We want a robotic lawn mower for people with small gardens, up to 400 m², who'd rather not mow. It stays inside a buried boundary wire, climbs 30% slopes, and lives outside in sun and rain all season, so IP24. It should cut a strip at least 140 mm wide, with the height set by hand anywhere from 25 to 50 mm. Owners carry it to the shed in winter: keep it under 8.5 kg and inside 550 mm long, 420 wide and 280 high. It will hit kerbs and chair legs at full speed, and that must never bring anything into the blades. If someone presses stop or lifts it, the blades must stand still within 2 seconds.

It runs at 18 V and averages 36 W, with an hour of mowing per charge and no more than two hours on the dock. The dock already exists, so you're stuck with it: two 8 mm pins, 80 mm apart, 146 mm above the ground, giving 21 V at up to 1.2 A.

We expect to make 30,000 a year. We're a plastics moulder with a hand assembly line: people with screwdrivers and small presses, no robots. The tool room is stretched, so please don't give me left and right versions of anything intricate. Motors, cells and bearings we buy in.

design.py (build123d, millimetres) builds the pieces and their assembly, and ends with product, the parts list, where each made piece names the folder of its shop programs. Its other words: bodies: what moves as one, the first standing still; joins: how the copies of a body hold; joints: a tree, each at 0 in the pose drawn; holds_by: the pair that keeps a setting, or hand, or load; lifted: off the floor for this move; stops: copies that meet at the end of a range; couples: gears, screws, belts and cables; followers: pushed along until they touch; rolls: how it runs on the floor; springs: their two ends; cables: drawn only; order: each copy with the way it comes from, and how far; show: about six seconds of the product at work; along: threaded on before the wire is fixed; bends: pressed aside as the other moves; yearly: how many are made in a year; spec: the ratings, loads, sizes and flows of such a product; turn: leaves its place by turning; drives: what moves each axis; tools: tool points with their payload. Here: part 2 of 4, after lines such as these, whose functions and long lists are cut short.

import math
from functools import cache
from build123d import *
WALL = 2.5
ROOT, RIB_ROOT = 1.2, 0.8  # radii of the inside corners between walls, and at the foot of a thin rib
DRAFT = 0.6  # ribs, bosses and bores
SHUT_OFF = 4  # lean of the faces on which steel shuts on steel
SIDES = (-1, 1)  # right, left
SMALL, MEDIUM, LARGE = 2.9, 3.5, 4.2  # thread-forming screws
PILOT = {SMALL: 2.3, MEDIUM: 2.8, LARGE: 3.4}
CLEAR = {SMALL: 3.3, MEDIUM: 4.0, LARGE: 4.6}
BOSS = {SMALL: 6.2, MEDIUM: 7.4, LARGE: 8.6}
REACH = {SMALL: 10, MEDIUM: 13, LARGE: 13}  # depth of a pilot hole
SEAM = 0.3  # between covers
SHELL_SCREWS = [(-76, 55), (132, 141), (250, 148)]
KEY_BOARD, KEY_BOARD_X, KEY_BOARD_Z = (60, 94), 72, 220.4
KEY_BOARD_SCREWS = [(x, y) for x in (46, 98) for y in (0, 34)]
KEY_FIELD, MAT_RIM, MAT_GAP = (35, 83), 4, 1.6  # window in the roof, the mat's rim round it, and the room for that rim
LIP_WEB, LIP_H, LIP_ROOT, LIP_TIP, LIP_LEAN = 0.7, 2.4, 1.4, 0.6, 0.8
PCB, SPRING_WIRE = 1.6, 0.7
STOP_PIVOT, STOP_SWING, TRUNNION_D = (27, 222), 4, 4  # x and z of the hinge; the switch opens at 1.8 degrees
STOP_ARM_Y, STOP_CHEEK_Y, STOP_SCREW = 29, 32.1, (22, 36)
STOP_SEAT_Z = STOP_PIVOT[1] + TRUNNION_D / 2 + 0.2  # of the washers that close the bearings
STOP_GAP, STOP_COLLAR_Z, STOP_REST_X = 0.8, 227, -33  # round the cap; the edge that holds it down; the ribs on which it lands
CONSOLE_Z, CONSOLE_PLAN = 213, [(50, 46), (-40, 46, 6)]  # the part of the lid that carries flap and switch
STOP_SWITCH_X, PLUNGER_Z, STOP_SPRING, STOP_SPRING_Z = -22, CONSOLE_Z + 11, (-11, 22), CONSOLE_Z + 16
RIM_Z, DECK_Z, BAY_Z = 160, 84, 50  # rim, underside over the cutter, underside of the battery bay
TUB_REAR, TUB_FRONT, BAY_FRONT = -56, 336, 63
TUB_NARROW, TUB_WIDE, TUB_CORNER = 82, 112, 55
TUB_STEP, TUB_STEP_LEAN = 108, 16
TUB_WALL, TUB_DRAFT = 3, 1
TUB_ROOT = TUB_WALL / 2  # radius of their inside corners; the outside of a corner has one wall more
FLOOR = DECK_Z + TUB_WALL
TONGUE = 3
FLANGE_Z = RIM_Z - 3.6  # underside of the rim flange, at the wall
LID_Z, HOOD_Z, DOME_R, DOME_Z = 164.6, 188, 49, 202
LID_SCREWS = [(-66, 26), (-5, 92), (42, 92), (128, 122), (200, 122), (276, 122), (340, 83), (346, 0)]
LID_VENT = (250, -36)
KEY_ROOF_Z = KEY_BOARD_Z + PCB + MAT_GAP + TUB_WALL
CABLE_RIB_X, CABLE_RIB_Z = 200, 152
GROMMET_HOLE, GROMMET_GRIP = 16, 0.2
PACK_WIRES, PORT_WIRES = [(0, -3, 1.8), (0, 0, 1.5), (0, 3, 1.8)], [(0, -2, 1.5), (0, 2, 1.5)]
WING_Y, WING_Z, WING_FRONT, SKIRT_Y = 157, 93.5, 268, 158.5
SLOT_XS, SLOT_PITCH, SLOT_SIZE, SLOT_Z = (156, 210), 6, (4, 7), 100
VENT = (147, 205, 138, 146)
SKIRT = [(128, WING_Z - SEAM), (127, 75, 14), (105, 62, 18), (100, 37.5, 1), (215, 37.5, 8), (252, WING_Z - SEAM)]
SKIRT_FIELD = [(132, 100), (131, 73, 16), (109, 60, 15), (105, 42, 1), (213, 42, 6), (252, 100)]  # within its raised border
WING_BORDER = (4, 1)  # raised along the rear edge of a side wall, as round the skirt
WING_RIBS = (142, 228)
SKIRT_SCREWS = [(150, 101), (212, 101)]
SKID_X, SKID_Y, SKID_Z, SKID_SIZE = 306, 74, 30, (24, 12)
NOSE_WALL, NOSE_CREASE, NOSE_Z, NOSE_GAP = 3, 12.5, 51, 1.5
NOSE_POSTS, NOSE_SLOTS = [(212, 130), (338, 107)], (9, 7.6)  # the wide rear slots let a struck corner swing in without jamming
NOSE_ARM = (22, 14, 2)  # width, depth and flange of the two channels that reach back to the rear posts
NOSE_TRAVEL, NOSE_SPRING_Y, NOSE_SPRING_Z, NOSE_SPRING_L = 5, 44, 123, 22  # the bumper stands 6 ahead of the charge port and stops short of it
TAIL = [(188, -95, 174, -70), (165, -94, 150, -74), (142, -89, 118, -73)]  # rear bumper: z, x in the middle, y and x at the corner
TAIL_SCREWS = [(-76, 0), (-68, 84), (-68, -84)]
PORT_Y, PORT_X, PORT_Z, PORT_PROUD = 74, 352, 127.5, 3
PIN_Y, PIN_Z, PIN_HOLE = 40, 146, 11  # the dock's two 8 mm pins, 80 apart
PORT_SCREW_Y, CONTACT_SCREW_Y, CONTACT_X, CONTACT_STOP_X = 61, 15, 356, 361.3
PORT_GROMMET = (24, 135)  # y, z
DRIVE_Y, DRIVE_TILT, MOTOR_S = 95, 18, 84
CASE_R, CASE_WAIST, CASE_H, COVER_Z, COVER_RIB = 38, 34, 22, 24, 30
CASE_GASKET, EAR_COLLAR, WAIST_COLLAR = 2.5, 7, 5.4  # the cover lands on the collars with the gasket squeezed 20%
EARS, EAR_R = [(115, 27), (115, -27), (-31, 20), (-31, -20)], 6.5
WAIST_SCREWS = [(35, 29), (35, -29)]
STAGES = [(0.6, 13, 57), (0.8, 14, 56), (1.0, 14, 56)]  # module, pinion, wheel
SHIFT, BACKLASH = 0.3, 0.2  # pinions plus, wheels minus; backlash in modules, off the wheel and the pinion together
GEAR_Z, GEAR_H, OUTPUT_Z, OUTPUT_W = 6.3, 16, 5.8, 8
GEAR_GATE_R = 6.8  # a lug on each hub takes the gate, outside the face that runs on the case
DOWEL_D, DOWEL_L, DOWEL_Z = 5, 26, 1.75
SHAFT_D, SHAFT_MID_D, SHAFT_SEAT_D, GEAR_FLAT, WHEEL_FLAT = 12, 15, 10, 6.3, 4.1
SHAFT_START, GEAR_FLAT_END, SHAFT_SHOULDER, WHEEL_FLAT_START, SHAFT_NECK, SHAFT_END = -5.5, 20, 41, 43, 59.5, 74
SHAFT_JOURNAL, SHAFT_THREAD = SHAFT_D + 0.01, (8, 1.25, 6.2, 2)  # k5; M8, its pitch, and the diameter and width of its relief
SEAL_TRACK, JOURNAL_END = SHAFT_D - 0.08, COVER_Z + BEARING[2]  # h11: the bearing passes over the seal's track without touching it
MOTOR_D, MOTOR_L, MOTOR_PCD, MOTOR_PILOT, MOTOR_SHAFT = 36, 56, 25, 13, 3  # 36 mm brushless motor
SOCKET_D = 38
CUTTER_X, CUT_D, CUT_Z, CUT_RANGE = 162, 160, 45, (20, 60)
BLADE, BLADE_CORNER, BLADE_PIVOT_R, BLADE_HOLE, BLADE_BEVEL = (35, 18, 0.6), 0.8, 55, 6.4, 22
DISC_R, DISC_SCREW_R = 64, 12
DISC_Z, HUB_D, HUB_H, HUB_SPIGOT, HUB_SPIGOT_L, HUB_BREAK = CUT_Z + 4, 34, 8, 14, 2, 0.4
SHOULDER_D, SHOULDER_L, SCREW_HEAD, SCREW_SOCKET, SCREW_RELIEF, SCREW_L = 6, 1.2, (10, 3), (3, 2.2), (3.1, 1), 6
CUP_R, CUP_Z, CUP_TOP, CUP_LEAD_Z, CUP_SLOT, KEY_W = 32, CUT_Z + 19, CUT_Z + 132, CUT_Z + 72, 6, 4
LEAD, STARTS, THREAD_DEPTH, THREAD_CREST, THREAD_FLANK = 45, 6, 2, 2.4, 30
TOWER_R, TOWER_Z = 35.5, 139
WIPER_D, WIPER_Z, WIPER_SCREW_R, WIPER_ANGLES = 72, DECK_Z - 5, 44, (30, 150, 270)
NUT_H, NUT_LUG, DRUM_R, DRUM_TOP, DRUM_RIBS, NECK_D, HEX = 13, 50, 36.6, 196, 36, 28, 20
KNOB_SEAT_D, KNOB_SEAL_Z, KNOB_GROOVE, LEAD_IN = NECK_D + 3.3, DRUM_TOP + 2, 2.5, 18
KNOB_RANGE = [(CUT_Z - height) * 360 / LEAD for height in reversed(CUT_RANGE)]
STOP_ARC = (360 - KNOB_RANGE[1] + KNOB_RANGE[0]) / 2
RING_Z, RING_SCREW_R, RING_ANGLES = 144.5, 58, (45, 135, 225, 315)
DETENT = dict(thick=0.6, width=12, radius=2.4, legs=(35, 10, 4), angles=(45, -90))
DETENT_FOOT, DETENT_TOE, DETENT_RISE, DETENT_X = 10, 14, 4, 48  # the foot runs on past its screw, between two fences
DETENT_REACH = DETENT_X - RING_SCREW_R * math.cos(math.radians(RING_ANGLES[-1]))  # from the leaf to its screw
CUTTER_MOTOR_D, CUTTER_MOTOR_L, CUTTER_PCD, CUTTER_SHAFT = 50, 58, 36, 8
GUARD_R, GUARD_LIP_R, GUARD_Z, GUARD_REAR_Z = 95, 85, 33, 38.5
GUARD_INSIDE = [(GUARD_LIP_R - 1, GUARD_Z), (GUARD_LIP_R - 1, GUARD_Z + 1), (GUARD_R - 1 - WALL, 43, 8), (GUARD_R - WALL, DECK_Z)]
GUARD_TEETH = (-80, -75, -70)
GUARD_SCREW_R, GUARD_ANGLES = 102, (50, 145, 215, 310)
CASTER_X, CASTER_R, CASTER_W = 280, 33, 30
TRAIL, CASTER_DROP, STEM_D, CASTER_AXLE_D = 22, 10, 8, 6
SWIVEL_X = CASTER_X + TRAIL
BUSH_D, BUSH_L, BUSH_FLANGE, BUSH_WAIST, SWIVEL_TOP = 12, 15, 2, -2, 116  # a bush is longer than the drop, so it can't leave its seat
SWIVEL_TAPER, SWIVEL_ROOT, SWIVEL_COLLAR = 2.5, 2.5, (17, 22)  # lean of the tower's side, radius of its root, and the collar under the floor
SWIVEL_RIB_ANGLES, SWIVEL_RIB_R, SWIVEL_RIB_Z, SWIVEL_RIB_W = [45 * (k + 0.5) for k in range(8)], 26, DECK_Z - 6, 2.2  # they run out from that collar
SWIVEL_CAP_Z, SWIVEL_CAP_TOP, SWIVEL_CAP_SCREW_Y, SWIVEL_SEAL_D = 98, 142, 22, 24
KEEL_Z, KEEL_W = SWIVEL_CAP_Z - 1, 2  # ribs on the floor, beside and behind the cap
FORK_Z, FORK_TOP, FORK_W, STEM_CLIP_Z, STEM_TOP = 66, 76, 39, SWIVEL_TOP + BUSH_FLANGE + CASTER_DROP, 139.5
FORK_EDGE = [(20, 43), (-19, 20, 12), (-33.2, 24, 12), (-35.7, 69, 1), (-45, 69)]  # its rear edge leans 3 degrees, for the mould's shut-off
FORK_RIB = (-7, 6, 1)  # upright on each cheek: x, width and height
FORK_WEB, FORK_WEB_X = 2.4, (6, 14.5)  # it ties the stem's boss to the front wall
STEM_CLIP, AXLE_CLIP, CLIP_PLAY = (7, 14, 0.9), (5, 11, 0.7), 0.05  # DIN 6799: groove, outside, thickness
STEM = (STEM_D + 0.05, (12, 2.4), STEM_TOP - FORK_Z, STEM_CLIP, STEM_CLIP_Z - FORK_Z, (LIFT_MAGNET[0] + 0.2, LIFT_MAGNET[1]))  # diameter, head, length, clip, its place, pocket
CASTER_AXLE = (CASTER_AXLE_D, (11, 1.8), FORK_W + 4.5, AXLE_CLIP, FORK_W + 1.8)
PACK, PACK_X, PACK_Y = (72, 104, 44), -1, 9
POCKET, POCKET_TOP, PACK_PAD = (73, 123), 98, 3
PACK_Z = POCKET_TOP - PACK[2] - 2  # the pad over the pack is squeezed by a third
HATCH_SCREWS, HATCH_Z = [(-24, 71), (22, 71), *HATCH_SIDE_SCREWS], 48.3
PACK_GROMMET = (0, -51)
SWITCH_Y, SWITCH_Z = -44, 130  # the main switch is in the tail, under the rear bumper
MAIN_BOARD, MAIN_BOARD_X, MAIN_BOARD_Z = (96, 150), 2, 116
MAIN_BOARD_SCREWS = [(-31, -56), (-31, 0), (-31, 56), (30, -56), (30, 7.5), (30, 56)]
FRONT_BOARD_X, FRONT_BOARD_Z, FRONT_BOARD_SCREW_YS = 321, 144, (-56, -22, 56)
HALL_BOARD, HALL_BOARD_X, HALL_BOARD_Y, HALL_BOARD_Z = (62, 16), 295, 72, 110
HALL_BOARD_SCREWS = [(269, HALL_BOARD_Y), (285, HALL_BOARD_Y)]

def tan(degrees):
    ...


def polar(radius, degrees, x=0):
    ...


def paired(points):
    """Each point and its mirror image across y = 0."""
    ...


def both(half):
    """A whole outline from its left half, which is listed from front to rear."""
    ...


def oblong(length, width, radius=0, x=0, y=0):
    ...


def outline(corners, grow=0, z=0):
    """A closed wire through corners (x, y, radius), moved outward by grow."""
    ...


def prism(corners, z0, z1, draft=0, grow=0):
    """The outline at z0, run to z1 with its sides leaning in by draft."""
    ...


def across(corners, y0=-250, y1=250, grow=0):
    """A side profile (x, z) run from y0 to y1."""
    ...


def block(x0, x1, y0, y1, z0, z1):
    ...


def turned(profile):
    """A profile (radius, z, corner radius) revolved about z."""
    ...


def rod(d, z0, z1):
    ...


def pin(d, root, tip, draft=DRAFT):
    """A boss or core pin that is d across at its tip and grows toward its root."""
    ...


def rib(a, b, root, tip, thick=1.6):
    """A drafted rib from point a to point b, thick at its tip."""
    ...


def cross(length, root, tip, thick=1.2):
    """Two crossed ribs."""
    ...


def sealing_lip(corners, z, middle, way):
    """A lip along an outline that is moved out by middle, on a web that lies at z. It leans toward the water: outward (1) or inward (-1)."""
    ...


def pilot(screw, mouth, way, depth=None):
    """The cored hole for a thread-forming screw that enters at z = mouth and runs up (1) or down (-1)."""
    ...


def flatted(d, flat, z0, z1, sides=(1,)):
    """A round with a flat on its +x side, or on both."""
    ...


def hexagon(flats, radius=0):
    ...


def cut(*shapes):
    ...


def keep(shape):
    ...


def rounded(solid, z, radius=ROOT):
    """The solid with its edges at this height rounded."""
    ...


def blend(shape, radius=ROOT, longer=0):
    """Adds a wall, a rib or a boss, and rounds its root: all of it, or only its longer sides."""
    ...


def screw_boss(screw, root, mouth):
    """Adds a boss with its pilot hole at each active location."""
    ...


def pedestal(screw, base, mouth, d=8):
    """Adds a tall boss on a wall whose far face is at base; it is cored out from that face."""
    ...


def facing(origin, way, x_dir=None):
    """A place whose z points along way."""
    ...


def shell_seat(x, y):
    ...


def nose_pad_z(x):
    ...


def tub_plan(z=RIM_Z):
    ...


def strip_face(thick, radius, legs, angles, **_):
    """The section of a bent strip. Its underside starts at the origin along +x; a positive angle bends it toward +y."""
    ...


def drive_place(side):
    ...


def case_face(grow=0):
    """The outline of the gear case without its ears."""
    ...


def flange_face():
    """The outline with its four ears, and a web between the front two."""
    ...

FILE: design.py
def make_case_gasket():
    with BuildPart() as gasket:
        with BuildSketch():
            add(flange_face())
            add(case_face(-3.2), mode=Mode.SUBTRACT)
            with Locations(WAIST_SCREWS):
                Circle(5)
            with Locations(EARS):
                Circle(6)
                Circle(EAR_COLLAR / 2 + 0.1, mode=Mode.SUBTRACT)
            with Locations(WAIST_SCREWS):
                Circle(WAIST_COLLAR / 2 + 0.1, mode=Mode.SUBTRACT)
        extrude(amount=CASE_GASKET)
    return gasket.part


def gear_face(stage, pinion):
    """Involute teeth, 20 degrees. A wheel has a tooth on +x and a pinion a gap on -x."""
    module, teeth, shift = STAGES[stage][0], STAGES[stage][1 if pinion else 2], SHIFT if pinion else -SHIFT
    pitch = module * teeth / 2
    base, tip, root = pitch * math.cos(math.radians(20)), pitch + module * (1 + shift), pitch - module * (1.25 - shift)
    involute = lambda r: math.degrees(math.tan(math.acos(base / r)) - math.acos(base / r))
    half = lambda r: math.degrees((math.pi / 2 + 2 * shift * tan(20) - BACKLASH / 2) / teeth) + involute(pitch) - involute(max(r, base))
    start, edges = max(base, root), []
    for k in range(teeth):
        middle, following = (180 * pinion + 360 * (k + step + pinion / 2) / teeth for step in (0, 1))
        up, down = ([polar(r, middle + side * half(r)) for r in (start, (start + tip) / 2, tip)] for side in SIDES)
        edges += [Edge.make_three_point_arc(*up), Edge.make_line(up[-1], down[-1]), Edge.make_three_point_arc(*reversed(down))]
        floor = [polar(root, middle + half(root)), polar(root, following - half(root))]
        points = [down[0], *floor, polar(start, following - half(start))] if start > root else floor
        edges += [Edge.make_line(a, b) for a, b in zip(points, points[1:])]
    return Face(Wire(edges))


def teeth(stage, pinion, z0, z1):
    """Adds a row of teeth."""
    add(Solid.extrude(Pos(Z=z0) * gear_face(stage, pinion), (0, 0, z1 - z0)))


def web(inner, outer, z0, z1, thick=2.4):
    """Cores a wheel out from both faces."""
    depth = (z1 - z0 - thick) / 2
    for face, way in ((z0, 1), (z1, -1)):
        cut(turned([(inner, face - way), (outer, face - way), (outer - 0.3, face + way * depth, ROOT), (inner + 0.3, face + way * depth, ROOT)]))


def running_bore():
    """The bore of a gear on its axle, drafted from both ends."""
    bore = DOWEL_D / 2 + 0.1
    return turned([(0, GEAR_Z - 1), (bore + 0.09, GEAR_Z - 1), (bore, GEAR_Z + GEAR_H / 2), (bore + 0.09, GEAR_Z + GEAR_H + 1), (0, GEAR_Z + GEAR_H + 1)])


def gate_lug(root, tip):
    return rib((4, 0), (GEAR_GATE_R + 1.2, 0), root, tip, 2.2)


def make_pinion():
    with BuildPart() as pinion:
        teeth(0, True, GEAR_Z - 0.8, GEAR_Z + 5.7)
        cut(flatted(MOTOR_SHAFT + 0.04, 1.02, 0, 20))
    return pinion.part


def make_first_gear():
    with BuildPart() as gear:
        teeth(0, False, GEAR_Z, GEAR_Z + 5)
        cut(turned([(4.8, GEAR_Z - 1), (14, GEAR_Z - 1), (13.7, GEAR_Z + 2.6), (5.1, GEAR_Z + 2.6)]))
        add([pin(13.6, GEAR_Z + 4, GEAR_Z + 8.1, 3), gate_lug(GEAR_Z + 3, GEAR_Z)])
        teeth(1, True, GEAR_Z + 8.1, GEAR_Z + GEAR_H)
        cut(running_bore())
    return gear.part


def make_second_gear():
    with BuildPart() as gear:
        teeth(1, False, GEAR_Z + 9, GEAR_Z + 15)
        cut(turned([(5, GEAR_Z + 16), (18.5, GEAR_Z + 16), (18.2, GEAR_Z + 11.5), (5.3, GEAR_Z + 11.5)]))
        add([pin(9.4, GEAR_Z + 10, GEAR_Z + GEAR_H), pin(17, GEAR_Z + 10, GEAR_Z + OUTPUT_W, 5), gate_lug(GEAR_Z + 11, GEAR_Z + GEAR_H)])
        teeth(2, True, GEAR_Z, GEAR_Z + OUTPUT_W)
        cut(running_bore())
    return gear.part


def make_output_gear():
    with BuildPart() as gear:
        teeth(2, False, OUTPUT_Z, OUTPUT_Z + OUTPUT_W)
        web(10, 23.5, OUTPUT_Z, OUTPUT_Z + OUTPUT_W, 3)
        add([pin(20.2, GEAR_Z + 4, WALL + 0.7), pin(20.1, GEAR_Z + 4, GEAR_FLAT_END)])
        cut(flatted(SHAFT_MID_D - 0.05, GEAR_FLAT, 0, 30))
        chamfer([edge for face in gear.faces().sort_by(Axis.Z)[::len(gear.faces()) - 1] for edge in face.inner_wires()[0].edges()], 0.8)
    return gear.part


def shaft_profile():
    """Radius and z from the threaded end to the inner end."""
    seat, track, journal, middle = SHAFT_SEAT_D / 2, SEAL_TRACK / 2, SHAFT_JOURNAL / 2, SHAFT_MID_D / 2
    crest, relief, thread_end = SHAFT_THREAD[0] / 2, SHAFT_THREAD[2] / 2, SHAFT_NECK + SHAFT_THREAD[3]
    return [(crest - 0.8, SHAFT_END), (crest, SHAFT_END - 0.8), (crest, thread_end), (relief, thread_end), (relief, SHAFT_NECK), (seat - 0.5, SHAFT_NECK), (seat, SHAFT_NECK - 0.5),
            (seat, SHAFT_SHOULDER), (journal - 0.4, SHAFT_SHOULDER), (track, SHAFT_SHOULDER - 0.9), (track, JOURNAL_END + 0.5), (journal, JOURNAL_END), (journal, COVER_Z),
            (middle - 0.3, COVER_Z), (middle, COVER_Z - 0.3),
            (middle, WALL + 0.5), (middle - 0.5, WALL), (journal, WALL), (journal, SHAFT_START + 0.5), (journal - 0.5, SHAFT_START)]


def make_wheel_shaft():
    with BuildPart() as shaft:
        with BuildSketch(Plane.XZ):
            Polygon((0, SHAFT_END), *shaft_profile(), (0, SHAFT_START), align=None)
        revolve(axis=Axis.Z)
        cut(block(GEAR_FLAT, 10, -10, 10, 0, GEAR_FLAT_END), *(block(side * WHEEL_FLAT, side * 10, -10, 10, WHEEL_FLAT_START, SHAFT_NECK + 1) for side in SIDES))
    return shaft.part


# ---------------------------------------------------------------- cutter and height setting: about the cutter's axis, heights as fitted

DISC_SCREWS = [polar(DISC_SCREW_R, 30 + 120 * k) for k in range(3)]


def thread_ridge(inner, outer, start, sweep, z):
    """A length of right-hand thread: inner and outer are (radius, width); it begins at the angle start and the height z."""
    path = Rot(Z=start) * Edge.make_helix(LEAD, LEAD * sweep / 360, CUP_R, (0, 0, z))
    section = [(*polar(r, start), z + way * width / 2) for (r, width), way in ((inner, -1), (outer, -1), (outer, 1), (inner, 1))]
    return Solid.sweep(Face(Wire.make_polygon(section)), Wire([path]), is_frenet=True)


def ridge_width(r):
    return THREAD_CREST + 2 * (CUP_R + THREAD_DEPTH - r) * tan(THREAD_FLANK)


def make_motor_cup():
    low, high = CUT_Z - CUT_RANGE[0], CUT_RANGE[1] - CUT_Z
    thread_z, pitch, crest = TOWER_Z - high, LEAD / STARTS, CUP_R + THREAD_DEPTH
    with BuildPart() as cup:
        with BuildSketch(Plane.XZ):
            Polygon((11.1, CUP_Z), (CUP_R - 2.6, CUP_Z), (CUP_R - 2.4, CUP_Z - 5), (CUP_R - 0.8, CUP_Z - 5), (CUP_R, CUP_Z - 3), (CUP_R, CUP_TOP), (CUP_R - 2, CUP_TOP),
                    (CUP_R - 3.2, CUP_Z + 3), (11.1, CUP_Z + 3), align=None)
        revolve(axis=Axis.Z)
        flats = prism([(30.8, 0), (29.8, 40), (-29.8, 40), (-30.8, 0), (-29.8, -40), (29.8, -40)], thread_z + 1, CUP_TOP)  # no thread at the parting line
        add(ring(2 * CUP_R - 1, 2 * crest, CUP_TOP - thread_z - 1, thread_z + 1) & flats)
        root, mouth = CUP_R - 0.2, crest + 0.3
        groove = thread_ridge((root, pitch - ridge_width(root)), (mouth, pitch - ridge_width(mouth)), 0, 180, TOWER_Z + pitch / 2)
        half = [piece for k in range(-5, 6) if (piece := Pos(Z=k * pitch) * groove & rod(80, thread_z + 1, CUP_TOP + 1))]
        with PolarLocations(0, 2):
            cut(*half)
            add(block(CUP_R - 1, TOWER_R + 2.5, -KEY_W / 2, KEY_W / 2, FLOOR + low, thread_z))
        slot = [(CUP_SLOT / 2, CUP_TOP + 5), (-CUP_SLOT / 2, CUP_TOP + 5), *((way * CUP_SLOT / 2, CUP_LEAD_Z - CUP_SLOT / 2, CUP_SLOT / 2 - 0.5) for way in SIDES)]
        cut(Plane.XZ * prism(slot, 6 - CUP_R, -4 - CUP_R, -1))  # open to the rim: the motor's lead slides down it, and its plug stays outside
        cut(ring(43.4, 47.6, 2, CUP_Z + 1.8))  # groove for the motor's O-ring
        with PolarLocations(CUTTER_PCD / 2, 4, 45):
            cut(rod(4.5, CUP_Z - 1, CUP_Z + 4))
    return cup.part


def make_wiper():
    seat, lip = WIPER_D / 2 + 0.3, CUP_R - 0.5
    with BuildPart() as wiper:  # drawn free: its rim is squeezed into the seat and its lip stretched round the cup
        with BuildSketch(Plane.XZ):
            Polygon((lip, WIPER_Z), (seat, WIPER_Z), (seat, DECK_Z - 1), (seat - 1, DECK_Z), (CUP_R + 1, DECK_Z), (CUP_R + 1, WIPER_Z + 2.5), (lip, WIPER_Z + 0.8), align=None)
        revolve(axis=Axis.Z)
    return wiper.part


def make_wiper_ring():
    with BuildPart() as retainer:
        with BuildSketch(Plane.XY.offset(WIPER_Z)):
            Circle(WIPER_D / 2 + 4)
            with PolarLocations(WIPER_SCREW_R - 2, len(WIPER_ANGLES), WIPER_ANGLES[0]):
                RectangleRounded(13, 10, 4)
            Circle(CUP_R + 1.5, mode=Mode.SUBTRACT)
            with PolarLocations(WIPER_SCREW_R, len(WIPER_ANGLES), WIPER_ANGLES[0]):
                Circle(CLEAR[SMALL] / 2, mode=Mode.SUBTRACT)
        extrude(amount=-WALL)
    return retainer.part


def sector(inner, outer, start, sweep, z0, z1):
    return Rot(Z=start) * Solid.revolve(Plane.XZ * Face(outline([(inner, z0), (outer, z0), (outer, z1), (inner, z1)])), sweep, Axis.Z)


def nut_lug_angle():
    """Where the first groove of the cup passes the middle of the nut."""
    return (NUT_H - LEAD / STARTS) / 2 * 360 / LEAD


def nut_lug():
    """One of the six short threads in the nut; they don't overlap in plan, so that a straight core forms them."""
    pitch, bore = LEAD / STARTS, CUP_R + THREAD_DEPTH + 0.4
    width = lambda r: pitch - ridge_width(r) - 0.4
    start_z = TOWER_Z + NUT_H / 2 - LEAD * NUT_LUG / 720 - 0.05
    return thread_ridge((CUP_R + 0.3, width(CUP_R + 0.3)), (bore + 0.4, width(bore + 0.4)), nut_lug_angle() - NUT_LUG / 2, NUT_LUG, start_z)


def make_height_nut():
    bore, top, face = CUP_R + THREAD_DEPTH + 0.4, TOWER_Z + NUT_H, TOWER_Z + WALL
    with BuildPart() as nut:
        with BuildSketch(Plane.XZ):
            Polygon((bore + 0.1, TOWER_Z), (TOWER_R + 2.8, TOWER_Z), (TOWER_R + 3, TOWER_Z - 3), (TOWER_R + 4.8, TOWER_Z - 3), (TOWER_R + 5, TOWER_Z), (46, TOWER_Z), (46, face),
                    (DRUM_R + 0.03, face), (DRUM_R - 0.1, top), (bore + 0.1, top), (bore, TOWER_Z + NUT_H / 2), align=None)
        revolve(axis=Axis.Z)
        with PolarLocations(0, STARTS):
            add(nut_lug())
        add(sector(45, 50, -STOP_ARC / 2, STOP_ARC, TOWER_Z, face))
        with PolarLocations(44, 3):
            add(prism(oblong(3, 5), face - 1, face + 2.3))
    return nut.part


def make_height_drum():
    foot = TOWER_Z + WALL
    with BuildPart() as drum:
        with BuildSketch(Plane.XZ):
            add(Face(outline([(DRUM_R, foot), (46, foot), (46, foot + WALL), (DRUM_R + WALL, foot + WALL, ROOT), (DRUM_R + 1.9, DRUM_TOP, ROOT + WALL),
                              (KNOB_SEAT_D / 2 - 0.3, DRUM_TOP, 0.8), (KNOB_SEAT_D / 2 - 0.4, KNOB_SEAL_Z), (NECK_D / 2 + 0.05, KNOB_SEAL_Z, 0.3), (NECK_D / 2 - 0.1, DRUM_TOP + 13, 1),
                              (NECK_D / 2 - 0.1 - 2 * tan(LEAD_IN), DRUM_TOP + 15), (0, DRUM_TOP + 15), (0, DRUM_TOP - WALL), (DRUM_R - 0.6, DRUM_TOP - WALL, ROOT)])))
        revolve(axis=Axis.Z)
        cut(rounded(prism(hexagon(HEX - 0.04, WALL), DRUM_TOP, DRUM_TOP + 16, -DRAFT), DRUM_TOP, ROOT - 0.2))
        with PolarLocations(DRUM_R + 2.3, DRUM_RIBS, 180 / DRUM_RIBS):
            add(prism(oblong(3.4, 2.6, 0.8), foot + 1, foot + 26, DRAFT))
        with PolarLocations(45, 3):
            cut(prism(oblong(5.4, 5.1), foot - 1, foot + 4))
    return drum.part


def make_drum_ring():
    with BuildPart() as ring:
        with BuildSketch(Plane.XZ):
            Polygon((42, RING_Z), (50.6, RING_Z), (50.8, TOWER_Z), (52.8, TOWER_Z), (53, RING_Z), (53, RING_Z + WALL), (42, RING_Z + WALL), align=None)
        revolve(axis=Axis.Z)
        add(sector(47.6, 51.5, KNOB_RANGE[1] + STOP_ARC / 2, STOP_ARC, TOWER_Z + 0.5, RING_Z + 1))
        x, y = polar(RING_SCREW_R, RING_ANGLES[-1])  # two fences clock the detent's foot
        add(prism(oblong(DETENT_TOE + 6, DETENT_FOOT + 5, 1, x + 3 - DETENT_TOE / 2, y), RING_Z, RING_Z + WALL))
        for fence in (y + way * (DETENT_FOOT / 2 + 0.9) for way in SIDES):
            add(rib((x - DETENT_TOE + 0.5, fence), (x + 4, fence), RING_Z + 1, RING_Z + 2 * WALL))
        with PolarLocations(RING_SCREW_R, len(RING_ANGLES), RING_ANGLES[0]):
            add(prism(oblong(18, 14, 5, -2), RING_Z, RING_Z + WALL))
            cut(rod(CLEAR[MEDIUM], RING_Z - 1, RING_Z + 4))
    return ring.part


def detent_foot():
    """The strip that runs down from 1 mm within the leaf, and across under the screw."""
    thick, radius = DETENT["thick"], DETENT["radius"]
    return dict(thick=thick, radius=radius, legs=(DETENT_RISE + 1 - thick - radius, DETENT_REACH + DETENT_TOE - thick - radius), angles=(90,))


def make_detent_spring():
    """x along the leaf, its foot on z = 0 toward +y."""
    with BuildPart() as spring:
        with BuildSketch(Plane.XY.offset(DETENT_RISE)):
            add(strip_face(**DETENT))
        extrude(amount=DETENT["width"])
        with BuildSketch(Plane((0, 0, DETENT_RISE + 1), x_dir=(0, 0, -1), z_dir=(1, 0, 0))):
            add(strip_face(**detent_foot()))
        extrude(amount=DETENT_FOOT, dir=(1, 0, 0))
        with Locations((DETENT_FOOT / 2, DETENT_REACH)):
            cut(rod(CLEAR[MEDIUM], -1, 1))
    return spring.part


def make_blade_hub():
    z = DISC_Z + WALL
    with BuildPart() as hub:
        with BuildSketch(Plane.XY.offset(z)):
            Circle(HUB_D / 2)
        extrude(amount=HUB_H)
        with BuildSketch(Plane.XY.offset(z)):
            Circle(HUB_SPIGOT / 2 - 0.05)
        extrude(amount=-HUB_SPIGOT_L)
        cut(rod(CUTTER_SHAFT, z - 3, z + HUB_H + 1))
        chamfer([e for e in hub.edges().filter_by(GeomType.CIRCLE) if abs(e.center().Z - z) > 0.1 or e.radius > HUB_SPIGOT], HUB_BREAK)
        with Locations(DISC_SCREWS):
            cut(rod(4, z - 1, z + HUB_H + 1))
        cut(facing((0, 0, z + HUB_H / 2), (0, 1, 0)) * rod(4, 0, HUB_D))
    return hub.part


def make_blade_disc():
    rim, pad = CUT_Z + 2, CUT_Z + SHOULDER_L
    with BuildPart() as disc:
        with BuildSketch(Plane.XZ):
            add(Face(outline([(HUB_SPIGOT / 2, DISC_Z), (31, DISC_Z, 6), (42, rim, 6), (DISC_R - 0.2, rim, 2), (DISC_R, rim + 5), (DISC_R - 2, rim + 5), (DISC_R - 2.3, rim + WALL),
                              (42.3, rim + WALL, 4), (31.3, DISC_Z + WALL, 8), (28, DISC_Z + WALL), (27.8, CUP_Z - 2), (26.2, CUP_Z - 2), (26, DISC_Z + WALL), (HUB_SPIGOT / 2, DISC_Z + WALL)])))
        revolve(axis=Axis.Z)
        with PolarLocations(0, 3):
            add(rib((27, 0), (BLADE_PIVOT_R - 3, 0), rim + 2.2, rim + 6) - pin(2 * 34, rim, rim + 3))
        with PolarLocations(BLADE_PIVOT_R, 3):
            add([pin(10, rim + 1, pad + 8), pin(10, rim + 1, pad, 10)])
            cut(rod(5, pad - 1, pad + 9))
        with Locations(DISC_SCREWS):
            cut(rod(4.5, DISC_Z - 1, DISC_Z + 4))
    return disc.part


def blade_reach():
    """From the pivot to the end of a blade."""
    return math.sqrt((CUT_D / 2) ** 2 - (BLADE[1] / 2) ** 2) - BLADE_PIVOT_R


def make_blade():
    length, width, thick = BLADE
    with BuildPart() as blade:
        with BuildSketch():
            with Locations((blade_reach() - length / 2, 0)):
                RectangleRounded(length, width, BLADE_CORNER)
            Circle(BLADE_HOLE / 2, mode=Mode.SUBTRACT)
        extrude(amount=thick)
        with BuildSketch(Plane.YZ):
            Polygon((-width / 2, 0), (width / 2, 0), (0, width / 2 * tan(BLADE_BEVEL)), align=None)
        extrude(amount=length, both=True, mode=Mode.INTERSECT)
    return blade.part


def make_blade_screw():
    """The head's bearing face is z = 0 and the shank points down."""
    head, high, relief, thread = SCREW_HEAD[0] / 2, SCREW_HEAD[1], SCREW_RELIEF[0] / 2, -SHOULDER_L - SCREW_RELIEF[1]
    with BuildPart() as screw:
        with BuildSketch(Plane.XZ):
            add(Face(outline([(0, high), (head, high, 1), (head, 0), (SHOULDER_D / 2, 0), (SHOULDER_D / 2, -SHOULDER_L), (relief, -SHOULDER_L), (relief, thread),
                              (2, thread), (2, -SHOULDER_L - SCREW_L), (0, -SHOULDER_L - SCREW_L)])))
        revolve(axis=Axis.Z)
        cut(prism(hexagon(SCREW_SOCKET[0]), high - SCREW_SOCKET[1], high + 1))
    return screw.part


# ---------------------------------------------------------------- chassis

def tub_body(inset):
    """The outside of the tub, or with an inset its sealed room."""
    top = RIM_Z + (TONGUE + 1 if inset else 0)
    ends = [outline(tub_plan(z), -inset - (RIM_Z - z) * tan(TUB_DRAFT), z) for z in (BAY_Z - 1, top)]
    with BuildPart() as body:
        add(Solid.make_loft(ends, ruled=True))
        keep(across([(-100, BAY_Z), (BAY_FRONT - 0.15, BAY_Z, 6), (BAY_FRONT + 0.6, DECK_Z, 3), (400, DECK_Z), (400, 200), (-100, 200)], grow=-inset))
        fillet(body.edges(Select.NEW), TUB_ROOT + TUB_WALL - inset)
    return body.part


def wing_place(side):
    """The top edge of a side wall's outer face; the wall leans out below it."""
    return Pos(0, side * WING_Y, RIM_Z) * Rot(X=side * TUB_DRAFT)


def wing_tail(z):
    return TUB_STEP + 2.5 + (RIM_Z - z) * tan(TUB_STEP_LEAN)


def nose_post_z(x):
    return nose_pad_z(x) - NOSE_WALL - 0.3


def skid(side, inset=0):
    """A foot beside the caster, rounded underneath; with an inset, its hollow."""
    with BuildPart() as foot:
        add(prism(oblong(*SKID_SIZE, 4, SKID_X, side * SKID_Y), SKID_Z + inset, DECK_Z + 1 + 1.2 * inset, -3, grow=-inset))
        fillet(foot.faces().sort_by(Axis.Z)[0].edges(), 3.6 - inset)
    return foot.part


def tub_shell():
    """The tub's walls, rim flange and side walls, without their fittings."""
    flange = both([(351.5, 90, 30), (345, 110, 10), (300, 150, 10), (WING_FRONT, WING_Y), (wing_tail(RIM_Z), WING_Y), (TUB_STEP - 7, 124, 8), (TUB_STEP - 8, 98, 5),
                   (-76, 98, 12), (-86, 62, 40)])
    wing = [(wing_tail(RIM_Z), 0), (wing_tail(WING_Z), WING_Z - RIM_Z), (WING_FRONT - 12, WING_Z - RIM_Z), (WING_FRONT, 0)]
    with BuildPart() as tub:
        add(prism(flange, FLANGE_Z - 1, RIM_Z))
        level, rise = TUB_NARROW - 6, FLANGE_Z + 100 * tan(DRAFT)  # the flange's underside has draft for the slides
        cut(Plane.YZ * prism([(level + 100, 150), (level + 100, rise), (level, FLANGE_Z, 500), (-level, FLANGE_Z, 500), (-level - 100, rise), (-level - 100, 150)], -100, 400))
        add(tub_body(0))
        fillet([edge for edge in tub.edges(Select.NEW) if edge.center().Z < RIM_Z - 1], TUB_ROOT)
        cut(Pos(TUB_FRONT + TUB_ROOT, 0, FLANGE_Z) * Rot(Y=-DRAFT) * block(0, 40, -level + 4, level - 4, -5, 0))
        add(prism(tub_plan(), RIM_Z, RIM_Z + TONGUE, 2))
        for side in SIDES:
            add(wing_place(side) * across(wing, -side * WALL, 0))
            fillet([edge for edge in tub.edges(Select.NEW) if edge.length > 100 and abs(edge.center().Y) < WING_Y - 1 and edge.center().Z < RIM_Z - 1], ROOT)
            border = [(wing_tail(z) + inset, z - RIM_Z) for z, inset in ((FLANGE_Z, 0), (WING_Z, 0), (WING_Z, WING_BORDER[0]), (FLANGE_Z, WING_BORDER[0]))]
            add(wing_place(side) * across(border, -side, side * WING_BORDER[1]))
            slots = [oblong(*SLOT_SIZE, 0.5, x + k * SLOT_PITCH / 2, SLOT_Z) for x in SLOT_XS for k in SIDES]
            vent = oblong(VENT[1] - VENT[0], VENT[3] - VENT[2], 1, (VENT[0] + VENT[1]) / 2, (VENT[2] + VENT[3]) / 2)
            cut(*(across(opening, side * 150, side * 165) for opening in (*slots, vent)))
            blend([rib((x, side * (TUB_WIDE - 2)), (x, side * (WING_Y - 0.8)), RIM_Z - 1, 118) for x in WING_RIBS], RIB_ROOT, longer=10)
            cut(prism(oblong(6, NOSE_ARM[0] + 6, 0, WING_RIBS[1], side * NOSE_POSTS[0][1]), 138, 110, -1))  # way for the bumper's arm
            add(skid(side))
        cut(tub_body(TUB_WALL), *(skid(side, WALL) for side in SIDES))
    return tub.part


def swivel_star():
    """The collar and the ribs under the caster tower, which spread a knock on the wheel into the floor."""
    bore, collar = SWIVEL_COLLAR
    root = DECK_Z + 1
    with BuildPart() as star:
        add([rib(polar(bore / 2, angle), polar(SWIVEL_RIB_R + 1, angle), root, SWIVEL_RIB_Z, SWIVEL_RIB_W) for angle in SWIVEL_RIB_ANGLES])
        keep(turned([(0, root), (SWIVEL_RIB_R, root), (SWIVEL_RIB_R, DECK_Z - 0.5), (collar / 2 + 0.5, SWIVEL_RIB_Z), (0, SWIVEL_RIB_Z)]))
        add(pin(collar, root, SWIVEL_RIB_Z))
        cut(pin(bore, SWIVEL_RIB_Z - 1, root + 1))
    return star.part


def keels():
    """Two ribs from the cutter tower to the front wall, and one across: they keep a knocked caster out of the blades. The bosses on their way stay hollow."""
    y, root = SWIVEL_CAP_SCREW_Y, FLOOR - 0.5
    rear = CUTTER_X + math.sqrt((TOWER_R + 1.2) ** 2 - y ** 2)
    along = [rib((rear, side * y), (TUB_FRONT - TUB_WALL, side * y), root, KEEL_Z, KEEL_W) for side in SIDES]
    holes = [Pos(SWIVEL_X, side * y) * rod(BOSS[SMALL] - 1, DECK_Z, RIM_Z) for side in SIDES]
    holes += [Pos(FRONT_BOARD_X, post) * rod(BOSS[SMALL] + 1, DECK_Z, RIM_Z) for post in FRONT_BOARD_SCREW_YS]
    holes += [Pos(polar(WIPER_SCREW_R, WIPER_ANGLES[0], CUTTER_X)) * rod(BOSS[SMALL] - 1, DECK_Z, FLOOR + 1.5)]
    return rib((SWIVEL_X - y, -y), (SWIVEL_X - y, y), root, KEEL_Z, KEEL_W).fuse(*along).cut(*holes)

def make_tub():
    floor, pocket, star = FLOOR, oblong(*POCKET, 4, PACK_X), swivel_star()
    with BuildPart() as tub:
        add(tub_shell())

        # two ribs brace the side walls and carry the cables in their notches
        blend([rib((CABLE_RIB_X, side * 55), (CABLE_RIB_X, side * (TUB_WIDE - 2.8)), floor - 0.5, RIM_Z - 0.5) for side in SIDES], longer=2)
        cut(*(prism(oblong(6, 20, 0, CABLE_RIB_X, side * 69), CABLE_RIB_Z, RIM_Z, -DRAFT) for side in SIDES))

        # battery bay, main switch, main board
        blend(rounded(prism(pocket, POCKET_TOP + TUB_WALL, BAY_Z + 1, -1, grow=TUB_WALL), POCKET_TOP + TUB_WALL, TUB_ROOT + TUB_WALL), TUB_ROOT)
        cut(rounded(prism(pocket, POCKET_TOP, BAY_Z - 1, -1), POCKET_TOP, TUB_ROOT))
        cut(facing((TUB_REAR, SWITCH_Y, SWITCH_Z), (1, 0, 0), (0, 1, 0)) * prism(oblong(19.3, 13.1, 0.3), -1, 5))
        end = PACK_Y - PACK[1] / 2 - 1.3
        add([rib((PACK_X + way * 12, end), (PACK_X + way * 38.4, end), POCKET_TOP + 1, POCKET_TOP - 20) for way in SIDES])
        with Locations(PACK_GROMMET):
            cut(rod(GROMMET_HOLE, POCKET_TOP - 1, POCKET_TOP + 4))
        add([rib((PACK_X + way * (POCKET[0] / 2 + 2), 0), (PACK_X + way * reach, 0), BAY_Z + 1, BAY_Z + REACH[MEDIUM] + 1.5, 3.4) for way, reach in zip(SIDES, (51.5, 45))])
        with Locations(paired(HATCH_SCREWS)):
            add(pin(BOSS[MEDIUM], BAY_Z + 1, BAY_Z + REACH[MEDIUM] + 2))
            cut(pilot(MEDIUM, BAY_Z, 1))
        with Locations(MAIN_BOARD_SCREWS):
            add(pin(BOSS[SMALL], POCKET_TOP + 1, MAIN_BOARD_Z))
            cut(pin(PILOT[SMALL] - 0.2, MAIN_BOARD_Z + 1, POCKET_TOP + TUB_WALL))

        # sockets and bosses for the drive units
        for side in SIDES:
            with Locations(drive_place(side) * Pos(MOTOR_S, 0)):
                blend(pin(SOCKET_D + 8, TUB_NARROW - DRIVE_Y - 2.4, 0))
                cut(pin(SOCKET_D, 1, -20), rod(SOCKET_D + 5, -1.6, 1))
            with Locations([drive_place(side) * Pos(*ear) for ear in EARS]):
                screw_boss(LARGE, TUB_NARROW - DRIVE_Y - 2.4, 0)

        # cutter tower with two keyways and a slot for the lead, wiper seat, posts for the ring, bosses for guard and skirts
        with Locations((CUTTER_X, 0)):
            blend(turned([(TOWER_R - 0.6, floor - 1), (TOWER_R + 3, floor - 1), (TOWER_R + 2.4, TOWER_Z), (TOWER_R, TOWER_Z)]), TUB_ROOT)
            blend(pin(WIPER_D + 4.6, DECK_Z + 1, WIPER_Z))
            cut(rod(2 * CUP_R + 0.6, DECK_Z - 1, floor + 1), rounded(rod(WIPER_D, WIPER_Z - 1, DECK_Z), DECK_Z, 0.8))
            cut(prism(oblong(2 * TOWER_R + 12, KEY_W + 0.4), floor, TOWER_Z + 1, -DRAFT), prism(oblong(8, 12, 0, 0, TOWER_R), floor, TOWER_Z + 1, -DRAFT))
        with Locations([polar(WIPER_SCREW_R, angle, CUTTER_X) for angle in WIPER_ANGLES]):
            add([pin(BOSS[SMALL], DECK_Z + 1, WIPER_Z), pin(BOSS[SMALL], DECK_Z + 1, WIPER_Z + 10.5)])
            cut(pilot(SMALL, WIPER_Z, 1, 8.5))
        with Locations([polar(RING_SCREW_R, angle, CUTTER_X) for angle in RING_ANGLES]):
            pedestal(MEDIUM, DECK_Z, RING_Z)
        blend([rib(polar(TOWER_R + 1.5, angle, CUTTER_X), polar(RING_SCREW_R - 3.7, angle, CUTTER_X), floor - 1, TOWER_Z - 12) for angle in RING_ANGLES], RIB_ROOT, longer=10)
        with Locations([*(polar(GUARD_SCREW_R, angle, CUTTER_X) for angle in GUARD_ANGLES), *paired(SKIRT_SCREWS)]):
            add(pin(BOSS[MEDIUM], DECK_Z + 1, DECK_Z + 10.5))
            cut(pilot(MEDIUM, DECK_Z, 1, 8.5))

        # caster tower, and posts for the sensor boards
        with Locations((SWIVEL_X, 0)):
            blend(pin(BUSH_D + 4.4, floor - 1, SWIVEL_TOP, SWIVEL_TAPER), SWIVEL_ROOT)
            add(star)
            cut(rod(BUSH_D, DECK_Z - 1, DECK_Z + BUSH_L), rod(BUSH_D, SWIVEL_TOP - BUSH_L, SWIVEL_TOP + 1), pin(BUSH_D - 1.4, SWIVEL_TOP, DECK_Z))
        with Locations(paired([(SWIVEL_X, SWIVEL_CAP_SCREW_Y)])):
            screw_boss(SMALL, floor - 1, SWIVEL_CAP_Z)
        with Locations([(FRONT_BOARD_X, y) for y in FRONT_BOARD_SCREW_YS]):
            pedestal(SMALL, DECK_Z, FRONT_BOARD_Z, 7.4)
        with Locations(paired(HALL_BOARD_SCREWS)):
            pedestal(SMALL, DECK_Z, HALL_BOARD_Z, 7.4)
        add(keels())

        # front wall: bosses for the charge port, stops behind its contacts, seats for the bumper springs, hole for the charge lead
        with Locations([facing((0, side * PORT_SCREW_Y, PIN_Z), (1, 0, 0)) for side in SIDES]):
            screw_boss(MEDIUM, TUB_FRONT - 1.5, PORT_X)
        with Locations([facing((0, side * PIN_Y, PIN_Z), (1, 0, 0)) for side in SIDES]):
            add(rib((-4, 0), (4, 0), TUB_FRONT - 1.5, CONTACT_STOP_X, 2.6))
        with Locations([facing((0, side * NOSE_SPRING_Y, NOSE_SPRING_Z), (1, 0, 0)) for side in SIDES]):
            add([pin(10, TUB_FRONT - 2, TUB_FRONT), pin(5.8, TUB_FRONT - 1, TUB_FRONT + 5)])
            cut(pin(2.8, TUB_FRONT + 6, TUB_FRONT))
        cut(facing((TUB_FRONT, *PORT_GROMMET), (1, 0, 0)) * rod(GROMMET_HOLE, -4.5, 1))

        # rim flange: bosses for the lid and the rear bumper, posts for the shell and the front bumper
        with Locations(paired(LID_SCREWS)):
            add(pin(BOSS[MEDIUM], RIM_Z - 1, RIM_Z - REACH[MEDIUM] - 2))
            cut(pilot(MEDIUM, RIM_Z, -1))
        with Locations(TAIL_SCREWS):
            screw_boss(MEDIUM, RIM_Z - 1, TAIL[-1][0] + WALL)
        shell_posts = [(Pos(x, y), shell_seat(x, y)) for x, y in paired(SHELL_SCREWS)]
        blend([at * pin(13, RIM_Z - 1, seat, 1) for at, seat in shell_posts])
        cut(*(at * core for at, seat in shell_posts for core in (pin(8.6, FLANGE_Z - 1, seat - WALL, 1), rod(CLEAR[MEDIUM], seat - 4, seat + 1))))
        nose_posts = [(Pos(x, y), nose_pad_z(x) + 0.2, nose_post_z(x)) for x, y in paired(NOSE_POSTS)]
        add([at * step for at, shoulder, foot in nose_posts for step in (pin(11, RIM_Z - 1, shoulder, 1), pin(7, shoulder + 1, foot))])
        cut(*(at * core for at, _, foot in nose_posts for core in (pilot(MEDIUM, foot, 1), pin(6.4, RIM_Z + 1, foot + REACH[MEDIUM] + 2, 1))))
    return tub.part


def make_rim_gasket():
    plan = tub_plan()
    with BuildPart() as gasket:  # a channel that sits on the tub's tongue; its lip is drawn free
        add(prism(plan, RIM_Z, RIM_Z + TONGUE + LIP_WEB, grow=2))
        cut(prism(plan, RIM_Z - 1, RIM_Z + 6, grow=-TUB_WALL - 2))
        add(sealing_lip(plan, RIM_Z + TONGUE, -TUB_WALL / 2, 1))
        cut(prism(plan, RIM_Z - 1, RIM_Z + TONGUE, grow=-0.05) - prism(plan, RIM_Z - 2, RIM_Z + 4, grow=-TUB_WALL + 0.05))
    return gasket.part


def blended(base, top, radius):
    """Two bodies as one, rounded where they meet."""
    with BuildPart() as body:
        add(base)
        blend(top, radius)
    return body.part


def make_lid():
    plan, hood = tub_plan(), both([(CUTTER_X, 72, 14), (TUB_REAR + 7, 75, 8)])
    console, tower, (pivot_x, pivot_z) = both(CONSOLE_PLAN), oblong(*KEY_BOARD, 4, KEY_BOARD_X), STOP_PIVOT
    inside, outside, deck = TUB_ROOT, TUB_ROOT + TUB_WALL, LID_Z + TUB_WALL
    with BuildPart() as lid:
        add(rounded(prism(plan, RIM_Z, deck, 2, grow=5.3), deck, ROOT + WALL))
        dome = Pos(CUTTER_X, 0) * turned([(0, LID_Z + 1), (DOME_R + 1.5, LID_Z + 1), (DOME_R, DOME_Z, 5), (0, DOME_Z)])
        blend(blended(rounded(prism(hood, LID_Z + 1, HOOD_Z, 3), HOOD_Z, 4), dome, inside + 0.5), inside)
        blend(blended(rounded(prism(console, CONSOLE_Z, HOOD_Z - 1, -2), CONSOLE_Z, outside),
                      rounded(prism(tower, KEY_ROOF_Z, HOOD_Z - 1, -2, grow=TUB_WALL + 1.5), KEY_ROOF_Z, outside), inside + 0.5), inside)
        with Locations(paired(LID_SCREWS)):
            add(rod(13, RIM_Z, RIM_Z + WALL))
        with BuildPart(mode=Mode.SUBTRACT):
            add(rounded(prism(plan, RIM_Z - 1, LID_Z, 2, grow=2.8), LID_Z))
            dome = Pos(CUTTER_X, 0) * turned([(0, LID_Z - 1), (DOME_R - 1.5, LID_Z - 1), (DOME_R - TUB_WALL, DOME_Z - TUB_WALL, 2), (0, DOME_Z - TUB_WALL)])
            blend(blended(rounded(prism(hood, LID_Z - 1, HOOD_Z - TUB_WALL, 3, grow=-TUB_WALL + 0.1), HOOD_Z - TUB_WALL, inside), dome, outside + 0.5), outside)
            blend(blended(rounded(prism(console, CONSOLE_Z - TUB_WALL, HOOD_Z - 4, -2, grow=0.1 - TUB_WALL), CONSOLE_Z - TUB_WALL, inside),
                          rounded(prism(tower, KEY_ROOF_Z - TUB_WALL, HOOD_Z - 4, -2, grow=1.6), KEY_ROOF_Z - TUB_WALL, inside), outside + 0.5), outside)

        # collar with the seat of the knob's O-ring; the edges of its lead-in are rounded
        seat, mouth, roof = KNOB_SEAT_D / 2, DRUM_TOP + 0.6, KNOB_SEAL_Z + KNOB_GROOVE
        flare = seat + (KNOB_SEAL_Z + 0.2 - mouth) * tan(LEAD_IN)
        blend(Pos(CUTTER_X, 0) * pin(NECK_D + 8.4, DOME_Z - 1, mouth))
        with Locations((CUTTER_X, 0)):
            cut(rod(NECK_D + 0.6, DRUM_TOP, DOME_Z + 1),
                turned([(0, DRUM_TOP), (flare + 1, DRUM_TOP), (flare + 1, mouth), (flare, mouth, 0.3), (seat, KNOB_SEAL_Z + 0.2, 1), (seat, roof, 0.3), (0, roof)]))

        # key tower: window for the mat, and blind bosses on which the board lands
        cut(prism(oblong(*KEY_FIELD, 4, KEY_BOARD_X), KEY_ROOF_Z - 4, KEY_ROOF_Z + 1))
        with Locations(paired(KEY_BOARD_SCREWS)):
            add([pin(BOSS[SMALL], KEY_ROOF_Z - 1, KEY_BOARD_Z + PCB), pin(BOSS[SMALL], KEY_ROOF_Z - 1, KEY_BOARD_Z + PCB + 11)])
            cut(pilot(SMALL, KEY_BOARD_Z + PCB, 1, 9))

        # console: the stop flap's bearings, the ribs on which it lands, pegs for its springs, hole for its switch with the seat of an O-ring
        rest_z, bearing = pivot_z - (pivot_x - STOP_REST_X + 0.8) * tan(STOP_SWING), TRUNNION_D + 0.3
        for side in SIDES:
            add(rib((pivot_x - 7, side * STOP_CHEEK_Y), (pivot_x + 4.5, side * STOP_CHEEK_Y), CONSOLE_Z - 1, STOP_SEAT_Z, 2.8))
            add(rib((STOP_REST_X, side * 34), (STOP_REST_X, side * 43), CONSOLE_Z - 1, rest_z))
        with Locations(paired([STOP_SCREW])):
            screw_boss(SMALL, CONSOLE_Z - 1, STOP_SEAT_Z)
        notch = [(pivot_x + way * (bearing / 2 + lean), z, radius) for way, lean, z, radius in
                 ((1, 0.1, pivot_z + 4, 0), (-1, 0.1, pivot_z + 4, 0), (-1, 0, pivot_z - TRUNNION_D / 2 - 0.1, 2), (1, 0, pivot_z - TRUNNION_D / 2 - 0.1, 2))]
        cut(across(notch, -44, 44))
        with Locations(paired([STOP_SPRING])):
            add(cross(7.2, CONSOLE_Z - 1, CONSOLE_Z + 5, 1.4))
        with Locations((STOP_SWITCH_X, 0)):
            cut(rod(12.2, CONSOLE_Z - 4, CONSOLE_Z + 1), rod(14.6, CONSOLE_Z - 0.8, CONSOLE_Z + 1))
        cut(Pos(*LID_VENT) * rod(12.2, LID_Z - 1, LID_Z + 4))
        with Locations(paired(LID_SCREWS)):
            cut(rod(CLEAR[MEDIUM], RIM_Z - 1, RIM_Z + 4))
    return lid.part


def grommet(wires):
    """Its groove runs from z = 0 to the wall's thickness; it is drawn free."""
    neck, lip = GROMMET_HOLE / 2 + 0.3, GROMMET_HOLE / 2 + 0.9
    with BuildPart() as plug:
        add(turned([(0, -2.4), (neck - 0.5, -2.4), (lip, -1), (lip, 0), (neck, 0), (neck, TUB_WALL), (lip, TUB_WALL), (lip, TUB_WALL + 1), (neck - 0.5, TUB_WALL + 2.4), (0, TUB_WALL + 2.4)]))
        cut(*(Pos(x, y) * rod(d - GROMMET_GRIP, -3, TUB_WALL + 3) for x, y, d in wires))
    return plug.part


def make_battery_grommet():
    return grommet(PACK_WIRES)


def make_port_grommet():
    return grommet(PORT_WIRES)


def make_battery_pad():
    with BuildPart() as pad:
        with BuildSketch():
            RectangleRounded(20, 80, 3)
        extrude(amount=PACK_PAD)
    return pad.part


def hatch_face():
    with BuildSketch() as face:
        with Locations((PACK_X, 0)):
            RectangleRounded(POCKET[0] + 12, POCKET[1] + 29, 12)
            add(Face(outline([(52, 0, 8), (30, 34), (-30, 34), (-52, 0, 8), (-30, -34), (30, -34)], 2)))
    return face.sketch


def make_battery_hatch():
    with BuildPart() as hatch:
        with BuildSketch(Plane.XY.offset(HATCH_Z)):
            add(hatch_face())
        extrude(amount=-WALL)
        seat = PACK_Z
        add(prism(oblong(*POCKET, 4, PACK_X), HATCH_Z - 1, seat, 1, grow=0.4) - prism(oblong(*POCKET, 4, PACK_X), HATCH_Z, seat + 1, -1, grow=-1.4))
        add([rib((PACK_X - POCKET[0] / 2 + 0.5, y), (PACK_X + POCKET[0] / 2 - 0.5, y), HATCH_Z - 1, seat) for y in (-30, 0, 30)])
        with Locations(paired(HATCH_SCREWS)):
            add(pin(7, HATCH_Z - 1, BAY_Z))
            cut(rod(CLEAR[MEDIUM], HATCH_Z - 4, BAY_Z + 1))
    return hatch.part


def make_hatch_gasket():
    with BuildPart() as gasket:
        with BuildSketch():
            with Locations((PACK_X, 0)):
                RectangleRounded(POCKET[0] + 11, POCKET[1] + 11, 9)
                RectangleRounded(POCKET[0] + 2, POCKET[1] + 2, 4.5, mode=Mode.SUBTRACT)
        extrude(amount=2.5)
    return gasket.part


def make_right_skirt():
    leaning = Pos(0, -SKIRT_Y, WING_Z) * Rot(X=-DRAFT) * Pos(0, SKIRT_Y, -WING_Z)
    inward = facing((0, 0, 0), (0, -1, 0), (1, 0, 0))  # x and z of the mower, and the distance from its middle
    with BuildPart() as skirt:
        add(leaning * across(SKIRT, -SKIRT_Y, -SKIRT_Y + WALL))
        add(leaning * (across(SKIRT, -SKIRT_Y - 1, -SKIRT_Y + 1) - across(SKIRT_FIELD)))
        add(inward * prism(oblong(82, WALL - 0.2, 0, 181, DECK_Z - WALL / 2), GUARD_R + 1, SKIRT_Y - 1, -DRAFT))  # shelf
        for x in (142, 181, 220):  # gussets
            add(inward * rib((x, 48), (x, DECK_Z - 1), SKIRT_Y - 1.5, TUB_WIDE, 1.2) - Pos(0, -SKIRT_Y + 4, 48) * Rot(X=38) * block(100, 300, 0, 100, -50, 0))
        for x in (x + side * SLOT_PITCH / 2 for x in SLOT_XS for side in SIDES):  # hooks that reach into the slots of the side wall from behind
            hook = inward * rib((x, DECK_Z - 1), (x, SLOT_Z + 1), SKIRT_Y - 1, SKIRT_Y - 7, 2.6)
            add(hook - block(x - 3, x + 3, -SKIRT_Y, -SKIRT_Y + 3.2, WING_Z - SEAM, SLOT_Z - SLOT_SIZE[1] / 2 + 0.2))
        for x, y in SKIRT_SCREWS:
            cut(prism(oblong(CLEAR[MEDIUM], 20, CLEAR[MEDIUM] / 2, x, 10 - y - CLEAR[MEDIUM] / 2), DECK_Z - 4, DECK_Z + 1))
    return skirt.part


def make_left_skirt():
    with BuildPart() as skirt:
        add(make_right_skirt().mirror(Plane.XZ))
    return skirt.part


def caster_room():
    """The cone in which the caster swings about its swivel axis, placed relative to the cutter's axis; its lean lets the guard's mould shut on it."""
    tip = TRAIL + CASTER_R + 6 - (DECK_Z + 6 - CASTER_R) * tan(SHUT_OFF)
    return Pos(SWIVEL_X - CUTTER_X, 0) * pin(2 * tip, 20, DECK_Z + 6, SHUT_OFF)


def make_blade_guard():
    with BuildPart() as guard:
        with BuildSketch(Plane.XZ):
            add(Face(outline([(GUARD_R, DECK_Z), (GUARD_R - 1, 42, 10), (GUARD_LIP_R + 1.5, GUARD_Z), *GUARD_INSIDE])))
        revolve(axis=Axis.Z)
        for angle in GUARD_ANGLES:
            with Locations(Rot(Z=angle) * Pos(GUARD_SCREW_R, 0)):
                add(prism([(5.5, 7, 5), (-8.5, 9), (-8.5, -9), (5.5, -7, 5)], DECK_Z - WALL, DECK_Z))
                cut(rod(CLEAR[MEDIUM], DECK_Z - 4, DECK_Z + 1))
        cut(caster_room())
        notch = across([(-110, 20), (-50, 20), (-62, GUARD_REAR_Z), (-110, GUARD_REAR_Z)])
        cut(notch.cut(*(block(x - 1.2, x + 1.2, -100, 100, GUARD_REAR_Z - 2.5, 50) for x in GUARD_TEETH)))
    return guard.part


# ---------------------------------------------------------------- caster: about its swivel axis, heights as fitted

def make_caster_fork():
    plan = oblong(53, FORK_W, 4, -10.5)
    with BuildPart() as fork:
        add(prism(plan, FORK_TOP, 15, -1))
        fillet(fork.faces().sort_by(Axis.Z)[-1].edges(), 3.5)
        add(prism(oblong(FORK_RIB[1], FORK_W + 2 * FORK_RIB[2], 0.6, FORK_RIB[0]), FORK_TOP - 5, 15, -1))
        cut(rounded(prism(oblong(53, FORK_W, 4.8, -10.5), FORK_TOP - 3, 14, -1, grow=-3), FORK_TOP - 3, 1.5), across([(-45, 10), (20, 10), *FORK_EDGE]), prism(oblong(30, FORK_W - 5.8, 0, -42), 69, 14, -1))
        blend([pin(13.6, FORK_TOP - 1, DECK_Z - BUSH_FLANGE), pin(13.6, FORK_TOP - 2, FORK_Z)])
        add(rib(*((x, 0) for x in FORK_WEB_X), FORK_TOP - 2, FORK_Z + 0.5, FORK_WEB))
        cut(rod(STEM_D - 0.05, FORK_Z - 1, DECK_Z), pin(STEM_D - 0.4, FORK_Z - 1, FORK_Z + 1.5, 20), pin(STEM_D - 0.4, DECK_Z, DECK_Z - BUSH_FLANGE - 1.5, 20))
        cut(facing((-TRAIL, 0, CASTER_R), (0, 1, 0)) * rod(CASTER_AXLE_D + 0.1, -25, 25))
    return fork.part


def make_caster_half():
    """Half the wheel; z = 0 is the seam."""
    side, hub = CASTER_W / 2, FORK_W / 2 - 2.7
    with BuildPart() as half:
        with BuildSketch(Plane.XZ):
            add(Face(outline([(3.1, 0), (5.4, 0), (5.6, side - 3.5), (26, side - 3.5), (28, side - 3, 1), (CASTER_R - 3, side - 5, 3), (CASTER_R - WALL, 0), (CASTER_R, 0),
                              (CASTER_R - 0.6, side, 5.5), (26, side), (25, side - 1), (6, side - 1), (5.5, hub), (3.3, hub)])))
        revolve(axis=Axis.Z)
        with PolarLocations(0, 6, 15):  # ribs; their ends centre the other half
            add(rib((4.8, 0), (CASTER_R - 2, 0), side - 2.5, 0.3, 1.3))
            add(prism(oblong(4, 1.2, 0, CASTER_R - WALL - 2.3), 1, -1.5, 3))
    return half.part


def headed_profile(d, head, length, clip, groove_at, pocket=None):
    """A headed pin that stands on the underside of its head, with a groove for an E-clip, and perhaps a pocket (diameter, depth) in its tip."""
    tip = [(pocket[0] / 2, length), (pocket[0] / 2, length - pocket[1]), (0, length - pocket[1])] if pocket else [(0, length)]
    r, groove, groove_end = d / 2 - 0.025, clip[0] / 2, groove_at + clip[2] + CLIP_PLAY
    return [(0, -head[1]), (head[0] / 2, -head[1], 0.5), (head[0] / 2, 0), (r, 0), (r, groove_at), (groove, groove_at), (groove, groove_end), (r, groove_end),
            (r, length - 0.5), (r - 0.5, length), *tip]


def make_caster_stem():
    with BuildPart() as stem:
        add(turned(headed_profile(*STEM)))
    return stem.part


def make_caster_axle():
    with BuildPart() as axle:
        add(turned(headed_profile(*CASTER_AXLE)))
    return axle.part


def make_swivel_bush():
    with BuildPart() as bush:
        with BuildSketch(Plane.XZ):
            bore, seat = STEM_D / 2 + 0.1, BUSH_D / 2 + 0.04
            Polygon((bore + 0.12, BUSH_FLANGE - BUSH_L), (seat - 0.4, BUSH_FLANGE - BUSH_L), (seat, -BUSH_L / 2), (seat, 0), (8, 0), (8, BUSH_FLANGE), (bore + 0.4, BUSH_FLANGE), (bore + 0.04, BUSH_FLANGE - 0.4),
                    (bore, BUSH_WAIST), align=None)
        revolve(axis=Axis.Z)
    return bush.part


def make_swivel_cap():
    floor, ear, seal = FLOOR, SWIVEL_CAP_Z, SWIVEL_SEAL_D / 2
    with BuildPart() as cap:
        with BuildSketch(Plane.XZ):
            add(Face(outline([(0, SWIVEL_CAP_TOP), (11.6, SWIVEL_CAP_TOP, 3), (seal + 3.8, ear + WALL), (seal + 3.8, ear), (seal + 3.6, floor + 0.1), (seal + 2.3, floor + 0.1),
                              (seal + 2.3, floor + 1.6), (seal + 0.4, floor + 1.6), (9.4, SWIVEL_CAP_TOP - 1.5, 1), (0, SWIVEL_CAP_TOP - 1.5)])))
        revolve(axis=Axis.Z)
        with PolarLocations(SWIVEL_CAP_SCREW_Y, 2, 90):
            add(prism([(4.5, 5, 4), (-8.5, 6), (-8.5, -6), (4.5, -5, 4)], ear, ear + WALL))
            cut(rod(CLEAR[SMALL], ear - 1, ear + 4))
    return cap.part


# ---------------------------------------------------------------- boards and keys

# Outline and screw holes of each board
MAIN_BOARD_PLAN = (oblong(*MAIN_BOARD, 4), [(x - MAIN_BOARD_X, y) for x, y in MAIN_BOARD_SCREWS])
FRONT_BOARD_PLAN = (both([(9, 66, 3), (-10, 66, 3), (-10, 20), (-25, 10, 3)]), [(0, y) for y in FRONT_BOARD_SCREW_YS])
HALL_BOARD_PLAN = (oblong(*HALL_BOARD, 2), [(x - HALL_BOARD_X, 0) for x, _ in HALL_BOARD_SCREWS])
KEY_BOARD_PLAN = (oblong(*KEY_BOARD, 4), [(x - KEY_BOARD_X, y) for x, y in paired(KEY_BOARD_SCREWS)])


def bare_board(corners, holes):
    with BuildPart() as board:
        with BuildSketch():
            add(Face(outline(corners)))
            with Locations(holes):
                Circle(1.6, mode=Mode.SUBTRACT)
        extrude(amount=PCB)
    return board.part


def make_main_board():
    return bare_board(*MAIN_BOARD_PLAN)


def make_front_board():
    return bare_board(*FRONT_BOARD_PLAN)


def make_hall_board():
    return bare_board(*HALL_BOARD_PLAN)


def make_key_board():
    return bare_board(*KEY_BOARD_PLAN)
